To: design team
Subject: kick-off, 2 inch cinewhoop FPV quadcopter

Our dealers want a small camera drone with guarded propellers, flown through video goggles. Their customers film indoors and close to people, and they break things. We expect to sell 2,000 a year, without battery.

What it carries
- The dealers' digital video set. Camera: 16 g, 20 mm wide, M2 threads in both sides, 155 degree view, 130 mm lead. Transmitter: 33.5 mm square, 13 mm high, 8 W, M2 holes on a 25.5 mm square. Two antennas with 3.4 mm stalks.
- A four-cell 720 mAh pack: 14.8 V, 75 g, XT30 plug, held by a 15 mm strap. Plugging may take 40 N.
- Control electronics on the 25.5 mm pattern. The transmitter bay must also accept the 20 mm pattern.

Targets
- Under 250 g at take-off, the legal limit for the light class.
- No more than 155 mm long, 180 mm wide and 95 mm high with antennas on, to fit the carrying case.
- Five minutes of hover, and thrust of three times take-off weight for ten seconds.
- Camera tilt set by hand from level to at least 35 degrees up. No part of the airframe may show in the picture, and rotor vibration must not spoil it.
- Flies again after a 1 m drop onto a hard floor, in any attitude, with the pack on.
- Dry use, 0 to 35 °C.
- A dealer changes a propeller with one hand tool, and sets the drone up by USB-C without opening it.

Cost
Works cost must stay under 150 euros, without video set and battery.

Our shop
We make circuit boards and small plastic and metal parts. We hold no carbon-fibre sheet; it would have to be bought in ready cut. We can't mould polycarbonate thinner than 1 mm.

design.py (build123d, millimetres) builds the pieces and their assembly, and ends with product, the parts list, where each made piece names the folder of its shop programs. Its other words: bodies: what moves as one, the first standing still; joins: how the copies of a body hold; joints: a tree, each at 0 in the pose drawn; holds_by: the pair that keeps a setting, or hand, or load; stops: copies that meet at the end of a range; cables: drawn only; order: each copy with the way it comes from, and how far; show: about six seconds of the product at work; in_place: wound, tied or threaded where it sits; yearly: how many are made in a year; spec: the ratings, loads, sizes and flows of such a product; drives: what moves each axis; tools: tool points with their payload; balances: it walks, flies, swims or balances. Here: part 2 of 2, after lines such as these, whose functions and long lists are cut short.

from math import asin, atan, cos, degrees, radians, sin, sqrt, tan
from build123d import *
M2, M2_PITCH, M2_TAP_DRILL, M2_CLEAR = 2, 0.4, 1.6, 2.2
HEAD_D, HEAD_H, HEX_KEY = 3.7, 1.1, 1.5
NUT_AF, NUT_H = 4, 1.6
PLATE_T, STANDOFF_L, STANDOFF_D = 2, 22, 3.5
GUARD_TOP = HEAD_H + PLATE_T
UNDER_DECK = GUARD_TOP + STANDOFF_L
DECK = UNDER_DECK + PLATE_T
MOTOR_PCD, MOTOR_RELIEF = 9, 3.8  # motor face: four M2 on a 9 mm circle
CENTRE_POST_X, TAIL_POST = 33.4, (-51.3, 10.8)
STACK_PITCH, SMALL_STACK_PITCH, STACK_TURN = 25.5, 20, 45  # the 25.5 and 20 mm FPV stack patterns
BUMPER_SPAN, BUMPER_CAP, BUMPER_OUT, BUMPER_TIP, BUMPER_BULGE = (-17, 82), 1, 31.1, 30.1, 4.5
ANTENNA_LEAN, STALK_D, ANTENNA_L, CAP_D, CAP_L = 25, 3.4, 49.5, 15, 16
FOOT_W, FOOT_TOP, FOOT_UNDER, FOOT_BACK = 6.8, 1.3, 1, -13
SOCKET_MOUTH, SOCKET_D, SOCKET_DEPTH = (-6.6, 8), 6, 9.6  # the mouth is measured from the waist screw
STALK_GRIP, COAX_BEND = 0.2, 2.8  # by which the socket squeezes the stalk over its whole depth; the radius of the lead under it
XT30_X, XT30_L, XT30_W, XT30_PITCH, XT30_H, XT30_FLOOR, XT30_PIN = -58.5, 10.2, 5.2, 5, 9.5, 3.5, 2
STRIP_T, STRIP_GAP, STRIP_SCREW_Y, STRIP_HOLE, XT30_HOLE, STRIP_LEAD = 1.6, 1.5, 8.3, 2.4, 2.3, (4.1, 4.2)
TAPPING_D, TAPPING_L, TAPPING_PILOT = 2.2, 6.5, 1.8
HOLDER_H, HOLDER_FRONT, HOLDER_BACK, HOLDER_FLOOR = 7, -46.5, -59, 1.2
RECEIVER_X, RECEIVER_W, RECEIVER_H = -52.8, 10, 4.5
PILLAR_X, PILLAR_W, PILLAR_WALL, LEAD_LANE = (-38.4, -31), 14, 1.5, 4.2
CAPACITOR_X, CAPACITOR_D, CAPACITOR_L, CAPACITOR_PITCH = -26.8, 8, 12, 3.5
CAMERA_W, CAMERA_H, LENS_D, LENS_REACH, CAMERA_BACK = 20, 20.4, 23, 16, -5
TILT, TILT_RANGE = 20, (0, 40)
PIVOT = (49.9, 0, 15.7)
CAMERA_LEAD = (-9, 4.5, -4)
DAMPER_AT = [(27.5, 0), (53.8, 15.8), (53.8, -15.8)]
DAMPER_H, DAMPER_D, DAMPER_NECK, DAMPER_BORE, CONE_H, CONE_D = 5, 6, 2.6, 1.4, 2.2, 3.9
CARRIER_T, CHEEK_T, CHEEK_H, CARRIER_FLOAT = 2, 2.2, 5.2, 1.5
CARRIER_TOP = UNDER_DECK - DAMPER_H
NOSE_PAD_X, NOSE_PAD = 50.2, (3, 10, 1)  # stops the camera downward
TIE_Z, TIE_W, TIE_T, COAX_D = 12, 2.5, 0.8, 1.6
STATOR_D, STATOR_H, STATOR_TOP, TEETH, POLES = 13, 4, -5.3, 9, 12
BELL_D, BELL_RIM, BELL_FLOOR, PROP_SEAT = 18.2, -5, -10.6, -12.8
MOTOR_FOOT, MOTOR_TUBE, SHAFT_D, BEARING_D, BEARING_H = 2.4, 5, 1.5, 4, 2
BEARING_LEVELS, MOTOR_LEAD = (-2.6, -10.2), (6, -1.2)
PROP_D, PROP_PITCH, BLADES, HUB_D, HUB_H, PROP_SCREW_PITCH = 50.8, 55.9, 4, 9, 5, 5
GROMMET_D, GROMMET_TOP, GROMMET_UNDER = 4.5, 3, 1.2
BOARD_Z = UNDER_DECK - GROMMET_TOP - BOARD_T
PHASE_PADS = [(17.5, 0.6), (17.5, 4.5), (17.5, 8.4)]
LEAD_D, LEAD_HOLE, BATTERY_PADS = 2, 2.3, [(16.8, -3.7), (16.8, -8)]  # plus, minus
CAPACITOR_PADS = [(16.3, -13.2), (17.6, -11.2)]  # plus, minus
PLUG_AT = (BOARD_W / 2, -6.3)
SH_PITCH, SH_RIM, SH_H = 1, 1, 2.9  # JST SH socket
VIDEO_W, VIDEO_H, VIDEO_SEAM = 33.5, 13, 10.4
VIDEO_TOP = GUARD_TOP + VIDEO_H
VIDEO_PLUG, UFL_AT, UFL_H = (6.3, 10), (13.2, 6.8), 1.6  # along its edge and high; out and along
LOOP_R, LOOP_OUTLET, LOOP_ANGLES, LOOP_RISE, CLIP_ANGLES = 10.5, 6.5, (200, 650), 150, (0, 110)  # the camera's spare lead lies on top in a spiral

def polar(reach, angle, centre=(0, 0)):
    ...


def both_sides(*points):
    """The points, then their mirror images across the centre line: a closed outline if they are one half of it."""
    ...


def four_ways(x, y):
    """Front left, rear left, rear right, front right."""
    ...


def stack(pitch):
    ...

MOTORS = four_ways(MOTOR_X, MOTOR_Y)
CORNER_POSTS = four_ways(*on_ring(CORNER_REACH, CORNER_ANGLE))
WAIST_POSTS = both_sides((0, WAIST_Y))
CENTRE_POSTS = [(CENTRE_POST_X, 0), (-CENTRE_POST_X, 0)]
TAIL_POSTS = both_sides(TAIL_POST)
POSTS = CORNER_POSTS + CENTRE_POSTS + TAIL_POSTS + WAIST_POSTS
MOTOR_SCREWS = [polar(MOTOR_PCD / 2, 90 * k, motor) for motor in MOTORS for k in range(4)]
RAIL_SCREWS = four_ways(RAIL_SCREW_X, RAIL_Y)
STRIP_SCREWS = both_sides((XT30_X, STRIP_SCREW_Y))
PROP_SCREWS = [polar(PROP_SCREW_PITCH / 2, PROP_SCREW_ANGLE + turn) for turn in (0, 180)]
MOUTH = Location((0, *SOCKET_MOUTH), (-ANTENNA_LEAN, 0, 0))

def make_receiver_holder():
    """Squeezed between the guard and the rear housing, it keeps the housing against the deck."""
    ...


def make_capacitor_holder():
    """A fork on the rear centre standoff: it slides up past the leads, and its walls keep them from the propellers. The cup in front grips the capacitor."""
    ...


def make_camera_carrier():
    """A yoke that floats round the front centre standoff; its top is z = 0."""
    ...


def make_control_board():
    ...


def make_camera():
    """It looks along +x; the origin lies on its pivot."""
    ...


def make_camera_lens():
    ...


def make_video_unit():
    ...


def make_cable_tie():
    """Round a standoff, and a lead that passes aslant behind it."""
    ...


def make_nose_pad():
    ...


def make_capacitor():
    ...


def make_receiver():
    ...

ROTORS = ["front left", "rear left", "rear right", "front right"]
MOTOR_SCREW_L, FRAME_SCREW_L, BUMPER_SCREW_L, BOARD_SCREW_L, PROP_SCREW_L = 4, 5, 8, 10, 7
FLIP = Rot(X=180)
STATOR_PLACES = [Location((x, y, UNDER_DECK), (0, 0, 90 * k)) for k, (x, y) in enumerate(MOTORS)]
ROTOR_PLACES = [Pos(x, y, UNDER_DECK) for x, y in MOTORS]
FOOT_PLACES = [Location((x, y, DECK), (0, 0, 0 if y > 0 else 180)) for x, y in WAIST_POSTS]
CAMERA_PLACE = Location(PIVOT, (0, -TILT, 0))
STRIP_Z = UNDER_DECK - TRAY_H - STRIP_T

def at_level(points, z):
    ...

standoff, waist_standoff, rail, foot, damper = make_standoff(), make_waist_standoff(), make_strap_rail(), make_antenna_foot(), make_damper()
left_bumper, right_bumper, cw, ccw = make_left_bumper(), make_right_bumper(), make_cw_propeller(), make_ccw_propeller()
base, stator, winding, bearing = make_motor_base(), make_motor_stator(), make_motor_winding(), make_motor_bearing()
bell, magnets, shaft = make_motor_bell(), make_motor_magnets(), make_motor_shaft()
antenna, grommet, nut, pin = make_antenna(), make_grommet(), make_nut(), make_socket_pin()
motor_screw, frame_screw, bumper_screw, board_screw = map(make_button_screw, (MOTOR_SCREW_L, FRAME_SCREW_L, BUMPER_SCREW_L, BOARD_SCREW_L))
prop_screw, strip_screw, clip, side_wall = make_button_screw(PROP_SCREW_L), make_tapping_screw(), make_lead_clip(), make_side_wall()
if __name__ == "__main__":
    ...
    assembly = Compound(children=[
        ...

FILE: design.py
        *[p * pin for p in at_level(both_sides((XT30_X, XT30_PITCH / 2)), STRIP_Z + STRIP_T)],  # Socket pin
        *[p * FLIP * strip_screw for p in at_level(STRIP_SCREWS, STRIP_Z)],  # Socket screw
        Pos(Z=GUARD_TOP) * make_receiver_holder(),  # Receiver holder-1
        Pos(RECEIVER_X, 0, GUARD_TOP + HOLDER_FLOOR) * make_receiver(),  # Receiver-1
        Pos(Z=GUARD_TOP) * make_capacitor_holder(),  # Capacitor holder-1
        Pos(CAPACITOR_X, 0, GUARD_TOP + PILLAR_WALL) * make_capacitor(),  # Capacitor-1
        Location((0, 0, BOARD_Z), (0, 0, STACK_TURN)) * make_control_board(),  # Control board-1
        *[p * grommet for p in at_level(stack(STACK_PITCH), BOARD_Z)],  # Grommet
        *[p * board_screw for p in at_level(stack(STACK_PITCH), DECK)],  # Board screw
        *[p * nut for p in at_level(stack(STACK_PITCH), BOARD_Z - GROMMET_UNDER - NUT_H)],  # Board nut
        Location((0, 0, GUARD_TOP), (0, 0, STACK_TURN)) * make_video_unit(),  # Video unit-1
        *[Location((*polar(LOOP_R, angle), VIDEO_TOP), (0, 0, angle)) * clip for angle in CLIP_ANGLES],  # Lead clip
        Pos(CENTRE_POST_X, 0, TIE_Z) * make_cable_tie(),  # Cable tie-1
        Pos(NOSE_PAD_X, 0, GUARD_TOP) * make_nose_pad(),  # Nose pad-1
        Pos(Z=CARRIER_TOP) * make_camera_carrier(),  # Camera carrier-1
        *[p * damper for p in at_level(DAMPER_AT, UNDER_DECK - DAMPER_H / 2)],  # Damper
        CAMERA_PLACE * make_camera(),  # Camera-1
        CAMERA_PLACE * make_camera_lens(),  # Camera lens-1
        *[CAMERA_PLACE * Location((0, side * (CAMERA_W / 2 + CHEEK_T), 0), (-90 * side, 0, 0)) * frame_screw for side in (1, -1)],  # Camera screw
        *[p * base for p in STATOR_PLACES],  # Motor base
        *[p * stator for p in STATOR_PLACES],  # Motor stator
        *[p * winding for p in STATOR_PLACES],  # Motor winding
        *[p * Pos(Z=z) * bearing for p in STATOR_PLACES for z in BEARING_LEVELS],  # Motor bearing
        *[p * bell for p in ROTOR_PLACES],  # Motor bell
        *[p * magnets for p in ROTOR_PLACES],  # Motor magnet ring
        *[p * shaft for p in ROTOR_PLACES],  # Motor shaft
        *[p * Pos(Z=PROP_SEAT) * cw for p in ROTOR_PLACES[0::2]],  # Propeller CW
        *[p * Pos(Z=PROP_SEAT) * ccw for p in ROTOR_PLACES[1::2]],  # Propeller CCW
        *[p * q * FLIP * prop_screw for p in ROTOR_PLACES for q in at_level(PROP_SCREWS, PROP_SEAT - HUB_H)],  # Hub screw
        *[p * motor_screw for p in at_level(MOTOR_SCREWS, DECK)],  # Motor screw
        *[p * bumper_screw for p in at_level(CORNER_POSTS, DECK + BUMPER_CAP) + at_level(WAIST_POSTS, DECK + FOOT_TOP)],  # Rim screw
        *[p * frame_screw for p in at_level(CENTRE_POSTS, DECK)],  # Deck screw
        *[p * frame_screw for p in at_level(TAIL_POSTS, DECK)],  # Tail screw
        *[p * FLIP * frame_screw for p in at_level(RAIL_SCREWS, UNDER_DECK)],  # Rail screw
        *[p * FLIP * frame_screw for p in at_level(stack(STACK_PITCH), HEAD_H)],  # Video screw
        *[p * FLIP * frame_screw for p in at_level(POSTS, HEAD_H)],  # Guard screw
    ])


def copies(piece, *numbers):
    return [f"{piece}-{n}" for n in numbers]


def first(piece, count):
    return copies(piece, *range(1, count + 1))


def thread(male, start, end):
    return {"male": male, "d": M2, "pitch": M2_PITCH, "from": list(start), "to": list(end)}


def button(length, finish="zinc steel", lock="thread lock"):
    return {"bought": f"button head socket screw M2x{length} 10.9, {lock}", "material": "steel", "finish": finish, "threads": [thread(True, (0, 0, 0), (0, 0, -length))]}


def made(folder, material, finish):
    return {"folder": folder, "material": material, "finish": finish}


def motor_part(material, finish, grams, threads=()):
    return {"bought": "brushless outrunner motor 1304 6000 KV 14.8 V 10 A, sensorless", "material": material, "finish": finish, "grams": grams, "threads": list(threads)}


def motor_copies(k):
    return [f"Motor {part}-{k + 1}" for part in ("base", "stator", "winding", "bell", "magnet ring", "shaft")] + copies("Motor bearing", 2 * k + 1, 2 * k + 2)


def cable(d, finish, points, last_body="frame"):
    """A cable that runs smoothly through the points."""
    points = [Vector(p) for p in points]
    ways = [(points[min(k + 1, len(points) - 1)] - points[max(k - 1, 0)]).normalized() for k in range(len(points))]
    return {"d": d, "finish": finish, "through": [["frame" if k < len(points) - 1 else last_body, list(p), list(w)] for k, (p, w) in enumerate(zip(points, ways))]}


def by_edge(k, out, along, z):
    """A place beside the edge of the control board that faces motor k."""
    return (*polar(along, STACK_TURN + 90 * k + 90, polar(out, STACK_TURN + 90 * k)), z)


def on_strip(x, y):
    return XT30_X + x, y, STRIP_Z


def under_plug(k):
    """A flat lead leaves its socket on the control board, and turns back under it."""
    out, along = PLUG_AT
    return [by_edge(k, out, along, PLUG_Z), by_edge(k, out + 2.4, along + 0.7, PLUG_Z - 0.3), by_edge(k, out + 3.4, along + 3, PLUG_Z - 1.4), by_edge(k, out + 1.2, along + 5, VIDEO_TOP + 0.7),
            by_edge(k, out - 4.5, along + 4.2, VIDEO_TOP + 0.8)]


def motor_wire(k, phase):
    """It lies on its land on the board's underside, where the iron reaches it."""
    spread = lambda reach, z: (*polar((phase - 1) * 0.95, 135 + 90 * k, polar(reach, 225 + 90 * k, MOTORS[k])), z)
    out, along = PHASE_PADS[phase]
    start, land = spread(MOTOR_LEAD[0], UNDER_DECK + MOTOR_LEAD[1]), BOARD_Z - 0.45
    return cable(0.9, "black rubber", [start, spread(11, start[2]), spread(16, start[2] - 0.3), by_edge(k, out + 7, along * 0.8, land + 1.2), by_edge(k, out + 3, along, land), by_edge(k, out, along, land)])


def antenna_lead(side):
    k = 1 - side
    in_foot = [(FOOT_PLACES[0] * MOUTH * Pos(0, *polar(COAX_BEND, -angle, (-COAX_BEND, -SOCKET_DEPTH)))).position for angle in (0, 15, 45, 75, 105)]
    points = [*in_foot, (0, 42.6, DECK + 1), (0, 38.6, DECK + 2), (0, 34, DECK - 0.5), (0.8, 30, 21), (2.8, 25, 17.6), (4.2, 19.5, VIDEO_TOP + 1)]
    return cable(0.9, "#3a3a3c plastic", [*((side * x, side * y, z) for x, y, z in points), by_edge(k, UFL_AT[0] + 0.7, UFL_AT[1] + 0.7, VIDEO_TOP + 1)])


def camera_lead():
    """All of its 130 mm: a loop under two clips on the video unit, then down past the tie on the front standoff, and a bow that lets the camera tilt and float."""
    z, (start, end) = VIDEO_TOP + COAX_D / 2, LOOP_ANGLES
    loop = [(*polar(LOOP_OUTLET + (LOOP_R - LOOP_OUTLET) * min((angle - start) / LOOP_RISE, 1), angle), z) for angle in range(start, end + 1, 30)]
    tied = (CENTRE_POST_X - (STANDOFF_D + COAX_D) / 2 - 0.1, 0, TIE_Z)
    boss = [(CAMERA_PLACE * Pos(CAMERA_LEAD) * Pos(X=-back)).position for back in (1.5, 0)]
    return cable(COAX_D, "black rubber", [*loop, (10, -7.8, z), (18, -6.4, z), (25.4, -5.8, z), (29.6, -2.8, 15.7), tied, (31.4, 2.2, 8.6), (33.8, 4.4, 6.2), (37.6, 5.1, 5.9), *boss], "camera")


PROPELLERS = ["Propeller CW-1", "Propeller CCW-1", "Propeller CW-2", "Propeller CCW-2"]
BUMPERS = ["Left bumper-1", "Right bumper-1", "Left bumper-2", "Right bumper-2"]
CARBON, BLACK, TEAL = "#3a3a3c plastic", "#1f1f21 plastic", "#3fd6c4 plastic"
UP, DOWN = [0, 0, 1], [0, 0, -1]
CAMERA_NAME, SOCKET_NAME = "FPV camera 1/1.3 inch 4K 155 degrees", "XT30 battery socket, upright, 15 A, 30 A peak"
PLUG_Z, CAN_TOP = BOARD_Z - SH_H / 2, GUARD_TOP + PILLAR_WALL + CAPACITOR_L

product = {
    "name": "2 inch cinewhoop FPV quadcopter drone",
    "yearly": 2000,
    "pieces": {
        "Upper plate": made("upper_plate", "FR4", CARBON),
        "Lower guard": made("lower_guard", "FR4", CARBON),
        "Standoff": made("standoff", "aluminium 7075-T6", "black anodised"),
        "Waist standoff": made("waist_standoff", "aluminium 7075-T6", "black anodised"),
        "Side wall": made("side_wall", "PA6", BLACK),
        "Strap rail": made("strap_rail", "aluminium 6061-T6", "black anodised"),
        "Left bumper": made("left_bumper", "TPU", TEAL),
        "Right bumper": made("right_bumper", "TPU", TEAL),
        "Battery pad": made("battery_pad", "rubber EPDM", "#3c3c3e rubber"),
        "Antenna foot": made("antenna_foot", "TPU", BLACK),
        "Rear housing": made("rear_housing", "PA6", BLACK),
        "Receiver holder": made("receiver_holder", "TPU", TEAL),
        "Capacitor holder": made("capacitor_holder", "TPU", BLACK),
        "Camera carrier": made("camera_carrier", "PA6-GF30", BLACK),
        "Damper": made("damper", "silicone", "black rubber"),
        "Propeller CW": made("propeller_cw", "PA6", "#8c8c90 plastic"),
        "Propeller CCW": made("propeller_ccw", "PA6", "#8c8c90 plastic"),
        "Control board": made("control_board", "FR4", BLACK),
        "Socket board": made("socket_board", "FR4", BLACK),
        "Motor base": motor_part("aluminium", "black anodised", 0.6, (thread(False, (*p, 0), (*p, -MOTOR_FOOT)) for p in (polar(MOTOR_PCD / 2, 90 * k) for k in range(4)))),
        "Motor stator": motor_part("steel", "#2f6b45 paint", 1.6),
        "Motor winding": motor_part("copper", "copper", 1.1),
        "Motor bearing": motor_part("steel", "stainless steel", 0.1),
        "Motor bell": motor_part("aluminium", "black anodised", 0.9, (thread(False, (*p, PROP_SEAT), (*p, BELL_FLOOR)) for p in PROP_SCREWS)),
        "Motor magnet ring": motor_part("steel", "chrome", 2.4),
        "Motor shaft": motor_part("steel", "stainless steel", 0.25),
        "Camera": {"bought": CAMERA_NAME, "material": "aluminium", "finish": "#2b2b2e paint", "grams": 15,
                   "threads": [thread(False, (0, side * CAMERA_W / 2, 0), (0, side * (CAMERA_W / 2 - 3.6), 0)) for side in (1, -1)]},
        "Camera lens": {"bought": CAMERA_NAME, "material": "glass", "finish": "#050508 plastic", "grams": 1},
        "Video unit": {"bought": "digital video transmitter 5.8 GHz, 7.4 to 26.4 V, 8 W", "material": "aluminium", "finish": "#2b2b2e paint", "grams": 16,
                       "threads": [thread(False, (*p, 0), (*p, 4)) for p in four_ways(STACK_PITCH / 2, STACK_PITCH / 2)]},
        "Antenna": {"bought": "5.8 GHz antenna with coaxial lead and U.FL plug", "material": "ABS", "finish": "#2b2b2e plastic", "grams": 2.1},
        "Receiver": {"bought": "2.4 GHz radio receiver 5 V 0.1 A with ceramic aerial", "material": "FR4", "finish": BLACK, "grams": 0.6},
        "Capacitor": {"bought": "polymer electrolytic capacitor 220 uF 35 V, 4 A ripple, 8 x 12", "material": "aluminium", "finish": BLACK, "grams": 1},
        "Lead clip": {"bought": "self-adhesive cable clip for 1.6 mm", "material": "PA6", "finish": BLACK},
        "Cable tie": {"bought": "cable tie 2.5 x 60", "material": "PA6", "finish": BLACK},
        "Nose pad": {"bought": "self-adhesive rubber bumper 10 x 3 x 1", "material": "rubber", "finish": "black rubber"},
        "Battery socket": {"bought": SOCKET_NAME, "material": "PA6", "finish": BLACK, "grams": 0.4},
        "Socket pin": {"bought": SOCKET_NAME, "material": "brass", "finish": "brass", "grams": 0.3},
        "Grommet": {"bought": "silicone board grommet M2", "material": "silicone", "finish": "black rubber"},
        "Motor screw": button(MOTOR_SCREW_L),
        "Deck screw": button(FRAME_SCREW_L),
        "Tail screw": button(FRAME_SCREW_L, "blackened steel"),
        "Rail screw": button(FRAME_SCREW_L),
        "Guard screw": button(FRAME_SCREW_L),
        "Video screw": button(FRAME_SCREW_L),
        "Camera screw": button(FRAME_SCREW_L, "blackened steel"),
        "Rim screw": button(BUMPER_SCREW_L),
        "Board screw": button(BOARD_SCREW_L),
        "Hub screw": button(PROP_SCREW_L, "blackened steel", "nylon patch"),
        "Socket screw": {"bought": f"TAPPING {TAPPING_D}x{TAPPING_L}"},
        "Board nut": {"bought": "ISO4032 M2"},
    },
    "bodies": {
        "frame": ["Upper plate-1"],
        **{f"{name} rotor": [f"Motor bell-{k + 1}", f"Motor magnet ring-{k + 1}", f"Motor shaft-{k + 1}", PROPELLERS[k], *copies("Hub screw", 2 * k + 1, 2 * k + 2)] for k, name in enumerate(ROTORS)},
        "camera": ["Camera-1", "Camera lens-1", *first("Camera screw", 2)],
    },
    "joins": [
        ["Battery pad-1", "Upper plate-1", "glue"],
        *[[f"Antenna-{n}", f"Antenna foot-{n}", "press"] for n in (1, 2)],
        *[[pin, "Socket board-1", "solder"] for pin in first("Socket pin", 2)],
        ["Receiver-1", "Receiver holder-1", "press"],
        ["Capacitor-1", "Capacitor holder-1", "press"],
        ["Capacitor holder-1", "Standoff-6", "press"],
        *[[clip, "Video unit-1", "glue"] for clip in first("Lead clip", 2)],
        ["Cable tie-1", "Standoff-5", "tie"],
        ["Nose pad-1", "Lower guard-1", "glue"],
        *[[damper, plate, "snap"] for damper in first("Damper", 3) for plate in ("Upper plate-1", "Camera carrier-1")],
    ],
    "joints": [
        *[{"name": f"{name} rotor", "type": "hinge", "on": "frame", "moves": f"{name} rotor", "at": [*MOTORS[k], UNDER_DECK + STATOR_TOP], "axis": UP} for k, name in enumerate(ROTORS)],
        {"name": "camera tilt", "type": "hinge", "on": "frame", "moves": "camera", "at": list(PIVOT), "axis": [0, -1, 0], "range": [angle - TILT for angle in TILT_RANGE],
         "holds_by": ["Camera-1", "Camera carrier-1"]},
    ],
    "stops": [{"joint": "camera tilt", "at": angle - TILT, "between": ["Camera-1", "Camera carrier-1"]} for angle in TILT_RANGE],
    # 1.6 mN m for each ampere, in the propeller's own air stream. The propeller takes the rated 13 mN m (8 A) at 57,000 rpm, for 2.4 N of thrust,
    # and the peak 16 mN m (10 A) at 63,000 rpm, which is all that 14.8 V give. It hovers at 27,000 rpm and 1.8 A. There is no lasting rating in still air
    "drives": [{"joint": f"{name} rotor", "by": [f"Motor stator-{k + 1}", f"Motor magnet ring-{k + 1}"], "rated": 0.013, "peak": 0.016, "speed": 63000 * 6} for k, name in enumerate(ROTORS)],
    "tools": [{"on": "Upper plate-1", "at": [0, 0, DECK], "payload_kg": 0.075}],  # the flight battery, sold apart; it and its 15 mm strap through the rails aren't drawn
    "balances": True,
    # Rails: VBAT, 14.8 V (16.8 V full) from the four-cell 720 mAh battery on the XT30 socket, by two 18 AWG leads: 4 to 6.3 A in hover, 28 A with all four motors at their
    #        rated torque. Boards and shunts bear the motors' peak, 41 A; from the shunts' signal the processors hold the total to the socket's 30 A, and to 15 A after ten seconds.
    #        9 V, 0.1 A (gate drivers only) and 5 V, 0.7 A from the board's step-down converters; 3.3 V, 0.5 A from its regulator, for the processors and the gyro.
    # Each motor: a six-transistor bridge on the nearest edge of the control board, three 26 AWG wires, 10 A at peak; commutated by back-EMF, braked by the bridge,
    #        and turned off when the current rises while its back-EMF is lost.
    # Video unit: VBAT through a 2 A fuse, 0.6 A, and a serial port, by a flat six-wire lead. Camera and both antennas: coaxial leads from the video unit.
    # Receiver: 5 V, 0.1 A, and a serial port, by a flat four-wire lead. Capacitor: its two sleeved legs across VBAT.
    # Set-up: USB-C and the boot button under the tail, by a flat five-wire lead; USB feeds only the 5 V rail.
    # Stop: the radio's disarm switch or the failsafe turns all bridges off; unplugging the battery isolates. A diode on the socket board clips surges.
    "cables": [
        *[motor_wire(k, phase) for k in range(4) for phase in range(3)],
        cable(LEAD_D, "#c8202a plastic", [on_strip(STRIP_LEAD[0], -STRIP_LEAD[1]), (-53.4, -4.2, 15), (-51.4, -4.2, 13.2), (-48, -4.2, 12.6), (-44, -LEAD_LANE, 13), (PILLAR_X[0], -LEAD_LANE, 13.4), (-32, -LEAD_LANE, 13.6),
                                          (-27, -5.8, 14.4), (-22, -8.4, 14.6), (-18, -9.8, 15.6), (-15.4, -9.8, 17.8), by_edge(2, *BATTERY_PADS[0], BOARD_Z)]),
        cable(LEAD_D, "black rubber", [on_strip(*STRIP_LEAD), (-53.5, 3.8, 15), (-51.6, 2.8, 12.8), (-48.4, 0.6, 11.6), (-44, -2.4, 11.3), (PILLAR_X[0], -LEAD_LANE, 11.2), (-32, -LEAD_LANE, 11.2),
                                       (-27, -5.3, 12), (-22.4, -5.8, 13.6), (-18.8, -6.2, 17), by_edge(2, *BATTERY_PADS[1], BOARD_Z)]),
        *[cable(0.6, "black rubber", [(CAPACITOR_X, y, CAN_TOP), (CAPACITOR_X + 1.1, y - 0.4, CAN_TOP + 1.6), by_edge(2, out + 1.2, along - 0.8, BOARD_Z - 1.7), by_edge(2, out, along, BOARD_Z)])
          for (out, along), y in zip(CAPACITOR_PADS, (CAPACITOR_PITCH / 2, -CAPACITOR_PITCH / 2))],
        cable(0.8, "#c9c9c9 plastic", [*under_plug(0), by_edge(0, 10, -2, VIDEO_TOP + 2.1), by_edge(0, 2, 0, VIDEO_TOP + 1.2), by_edge(2, 5, 2, VIDEO_TOP + 2.1), by_edge(2, 10, 3.5, VIDEO_TOP + 2.1),
                                       by_edge(2, 17.5, 3.4, VIDEO_TOP + 2), by_edge(2, 20.4, 4.6, 16), by_edge(2, 19, 6.1, 13.5), by_edge(2, VIDEO_W / 2 - 1, VIDEO_PLUG[0], GUARD_TOP + VIDEO_PLUG[1])]),
        cable(0.8, "#c9c9c9 plastic", [(RECEIVER_X + RECEIVER_W / 2 - 1, 0, 7.6), (-44.6, 0.4, 8.2), (-39, LEAD_LANE, 10.2), (-32, LEAD_LANE, 11.2), (-27, 5.2, 12.4), (-23, 8, 14.6), by_edge(1, 23.4, 0, 16.2),
                                       by_edge(1, 22.4, -5, 18), by_edge(1, *PLUG_AT, PLUG_Z)]),
        cable(0.8, "#c9c9c9 plastic", [*under_plug(3), by_edge(3, 10, -3.5, VIDEO_TOP + 2.1), by_edge(3, 2, -1, VIDEO_TOP + 2.4), by_edge(1, 9, 3.5, VIDEO_TOP + 2.3), by_edge(1, 17, 7.4, VIDEO_TOP + 1.4),
                                       (-26, 5.6, 15.4), (-32, LEAD_LANE, 13.4), (-39, LEAD_LANE, 12.6), (-46, 4.6, 11.2), (-51, 5.6, 11.2), (-57, 6.2, 11.6), (-62.2, 6.6, 13.6), on_strip(-5.6, 6.6)]),
        camera_lead(),
        antenna_lead(1),
        antenna_lead(-1),
    ],
    # The battery leads, the USB lead and the capacitor are soldered on the bench, before their boards go in. The frame is built deck down: motor wires are soldered and all plugs
    # are mated while it is open, and the guard, which carries no lead, comes last. The motors are tried before the propellers go on
    "order": [
        {"put": ["Upper plate-1"]},
        {"group": "board", "steps": [{"put": ["Control board-1"]}, {"put": first("Grommet", 4), "from": DOWN, "travel": 10}]},
        {"put": ["@board"], "from": DOWN, "travel": 20},
        {"put": ["Capacitor-1"], "from": DOWN, "travel": 20},
        {"put": first("Board screw", 4), "from": UP, "travel": 15},
        {"put": first("Board nut", 4), "from": DOWN, "travel": 10},
        {"put": first("Strap rail", 2), "from": UP, "travel": 10},
        {"put": first("Rail screw", 4), "from": DOWN, "travel": 15},
        *[{"put": motor_copies(k), "from": DOWN, "travel": 20} for k in range(4)],
        {"put": first("Motor screw", 16), "from": UP, "travel": 10},
        {"group": "nose", "steps": [{"put": ["Camera carrier-1"]}, {"put": ["Camera-1", "Camera lens-1"], "from": [1, 0, 0], "travel": 35},
                                    {"put": ["Camera screw-1"], "from": [0, 1, 0], "travel": 15}, {"put": ["Camera screw-2"], "from": [0, -1, 0], "travel": 15},
                                    {"put": first("Damper", 3), "from": UP, "travel": 15}]},
        {"put": ["@nose"], "from": DOWN, "travel": 30},
        *[{"put": [f"Antenna foot-{n}"], "path": [[0, -5.9 * side, 0], [0, 0, 15]]} for n, side in ((1, 1), (2, -1))],
        {"put": BUMPERS, "from": UP, "travel": 10},
        {"put": first("Standoff", 8) + first("Waist standoff", 2), "from": DOWN, "travel": 30},
        {"put": first("Rim screw", 6) + first("Deck screw", 2) + first("Tail screw", 2), "from": UP, "travel": 10},
        {"put": first("Side wall", 2), "from": DOWN, "travel": 30},
        {"put": ["Rear housing-1"], "from": DOWN, "travel": 30},
        {"group": "socket", "steps": [{"put": ["Socket board-1"]}, {"put": ["Battery socket-1", *first("Socket pin", 2)], "from": UP, "travel": 10}]},
        {"put": ["@socket"], "from": DOWN, "travel": 20},
        {"put": first("Socket screw", 2), "from": DOWN, "travel": 20},
        {"group": "radio", "steps": [{"put": ["Receiver holder-1"]}, {"put": ["Receiver-1"], "from": UP, "travel": 10}]},
        {"put": ["@radio"], "from": DOWN, "travel": 15},
        {"put": ["Capacitor holder-1"], "from": DOWN, "travel": 30},
        *[{"put": [f"Antenna-{n}"], "from": [0, side * sin(radians(ANTENNA_LEAN)), cos(radians(ANTENNA_LEAN))], "travel": 15} for n, side in ((1, 1), (2, -1))],
        {"group": "video", "steps": [{"put": ["Video unit-1"]}, {"put": first("Lead clip", 2), "from": UP, "travel": 10}]},
        {"put": ["@video"], "from": DOWN, "travel": 20},
        {"put": ["Cable tie-1"], "in_place": "tied"},
        {"group": "guard", "steps": [{"put": ["Lower guard-1"]}, {"put": ["Nose pad-1"], "from": UP, "travel": 10}]},
        {"put": ["@guard"], "from": DOWN, "travel": 25},
        {"put": first("Guard screw", 10) + first("Video screw", 4), "from": DOWN, "travel": 10},
        {"put": PROPELLERS, "from": DOWN, "travel": 20},
        {"put": first("Hub screw", 8), "from": DOWN, "travel": 20},
        {"put": ["Battery pad-1"], "from": UP, "travel": 10},
    ],
    "show": [
        {"move": {"camera tilt": -TILT}, "seconds": 0.7},
        {"move": {"camera tilt": TILT}, "seconds": 1},
        {"move": {"camera tilt": 0}, "seconds": 0.6},
        {"move": {f"{name} rotor": 2160 * (1 if k % 2 else -1) for k, name in enumerate(ROTORS)}, "seconds": 4, "steady": True},
    ],
    "spec": {"grams": 149, "volts": 14.8, "mates": [["Upper plate-1", f"holes {STACK_PITCH}"], ["Lower guard-1", f"holes {SMALL_STACK_PITCH}"]]},
}
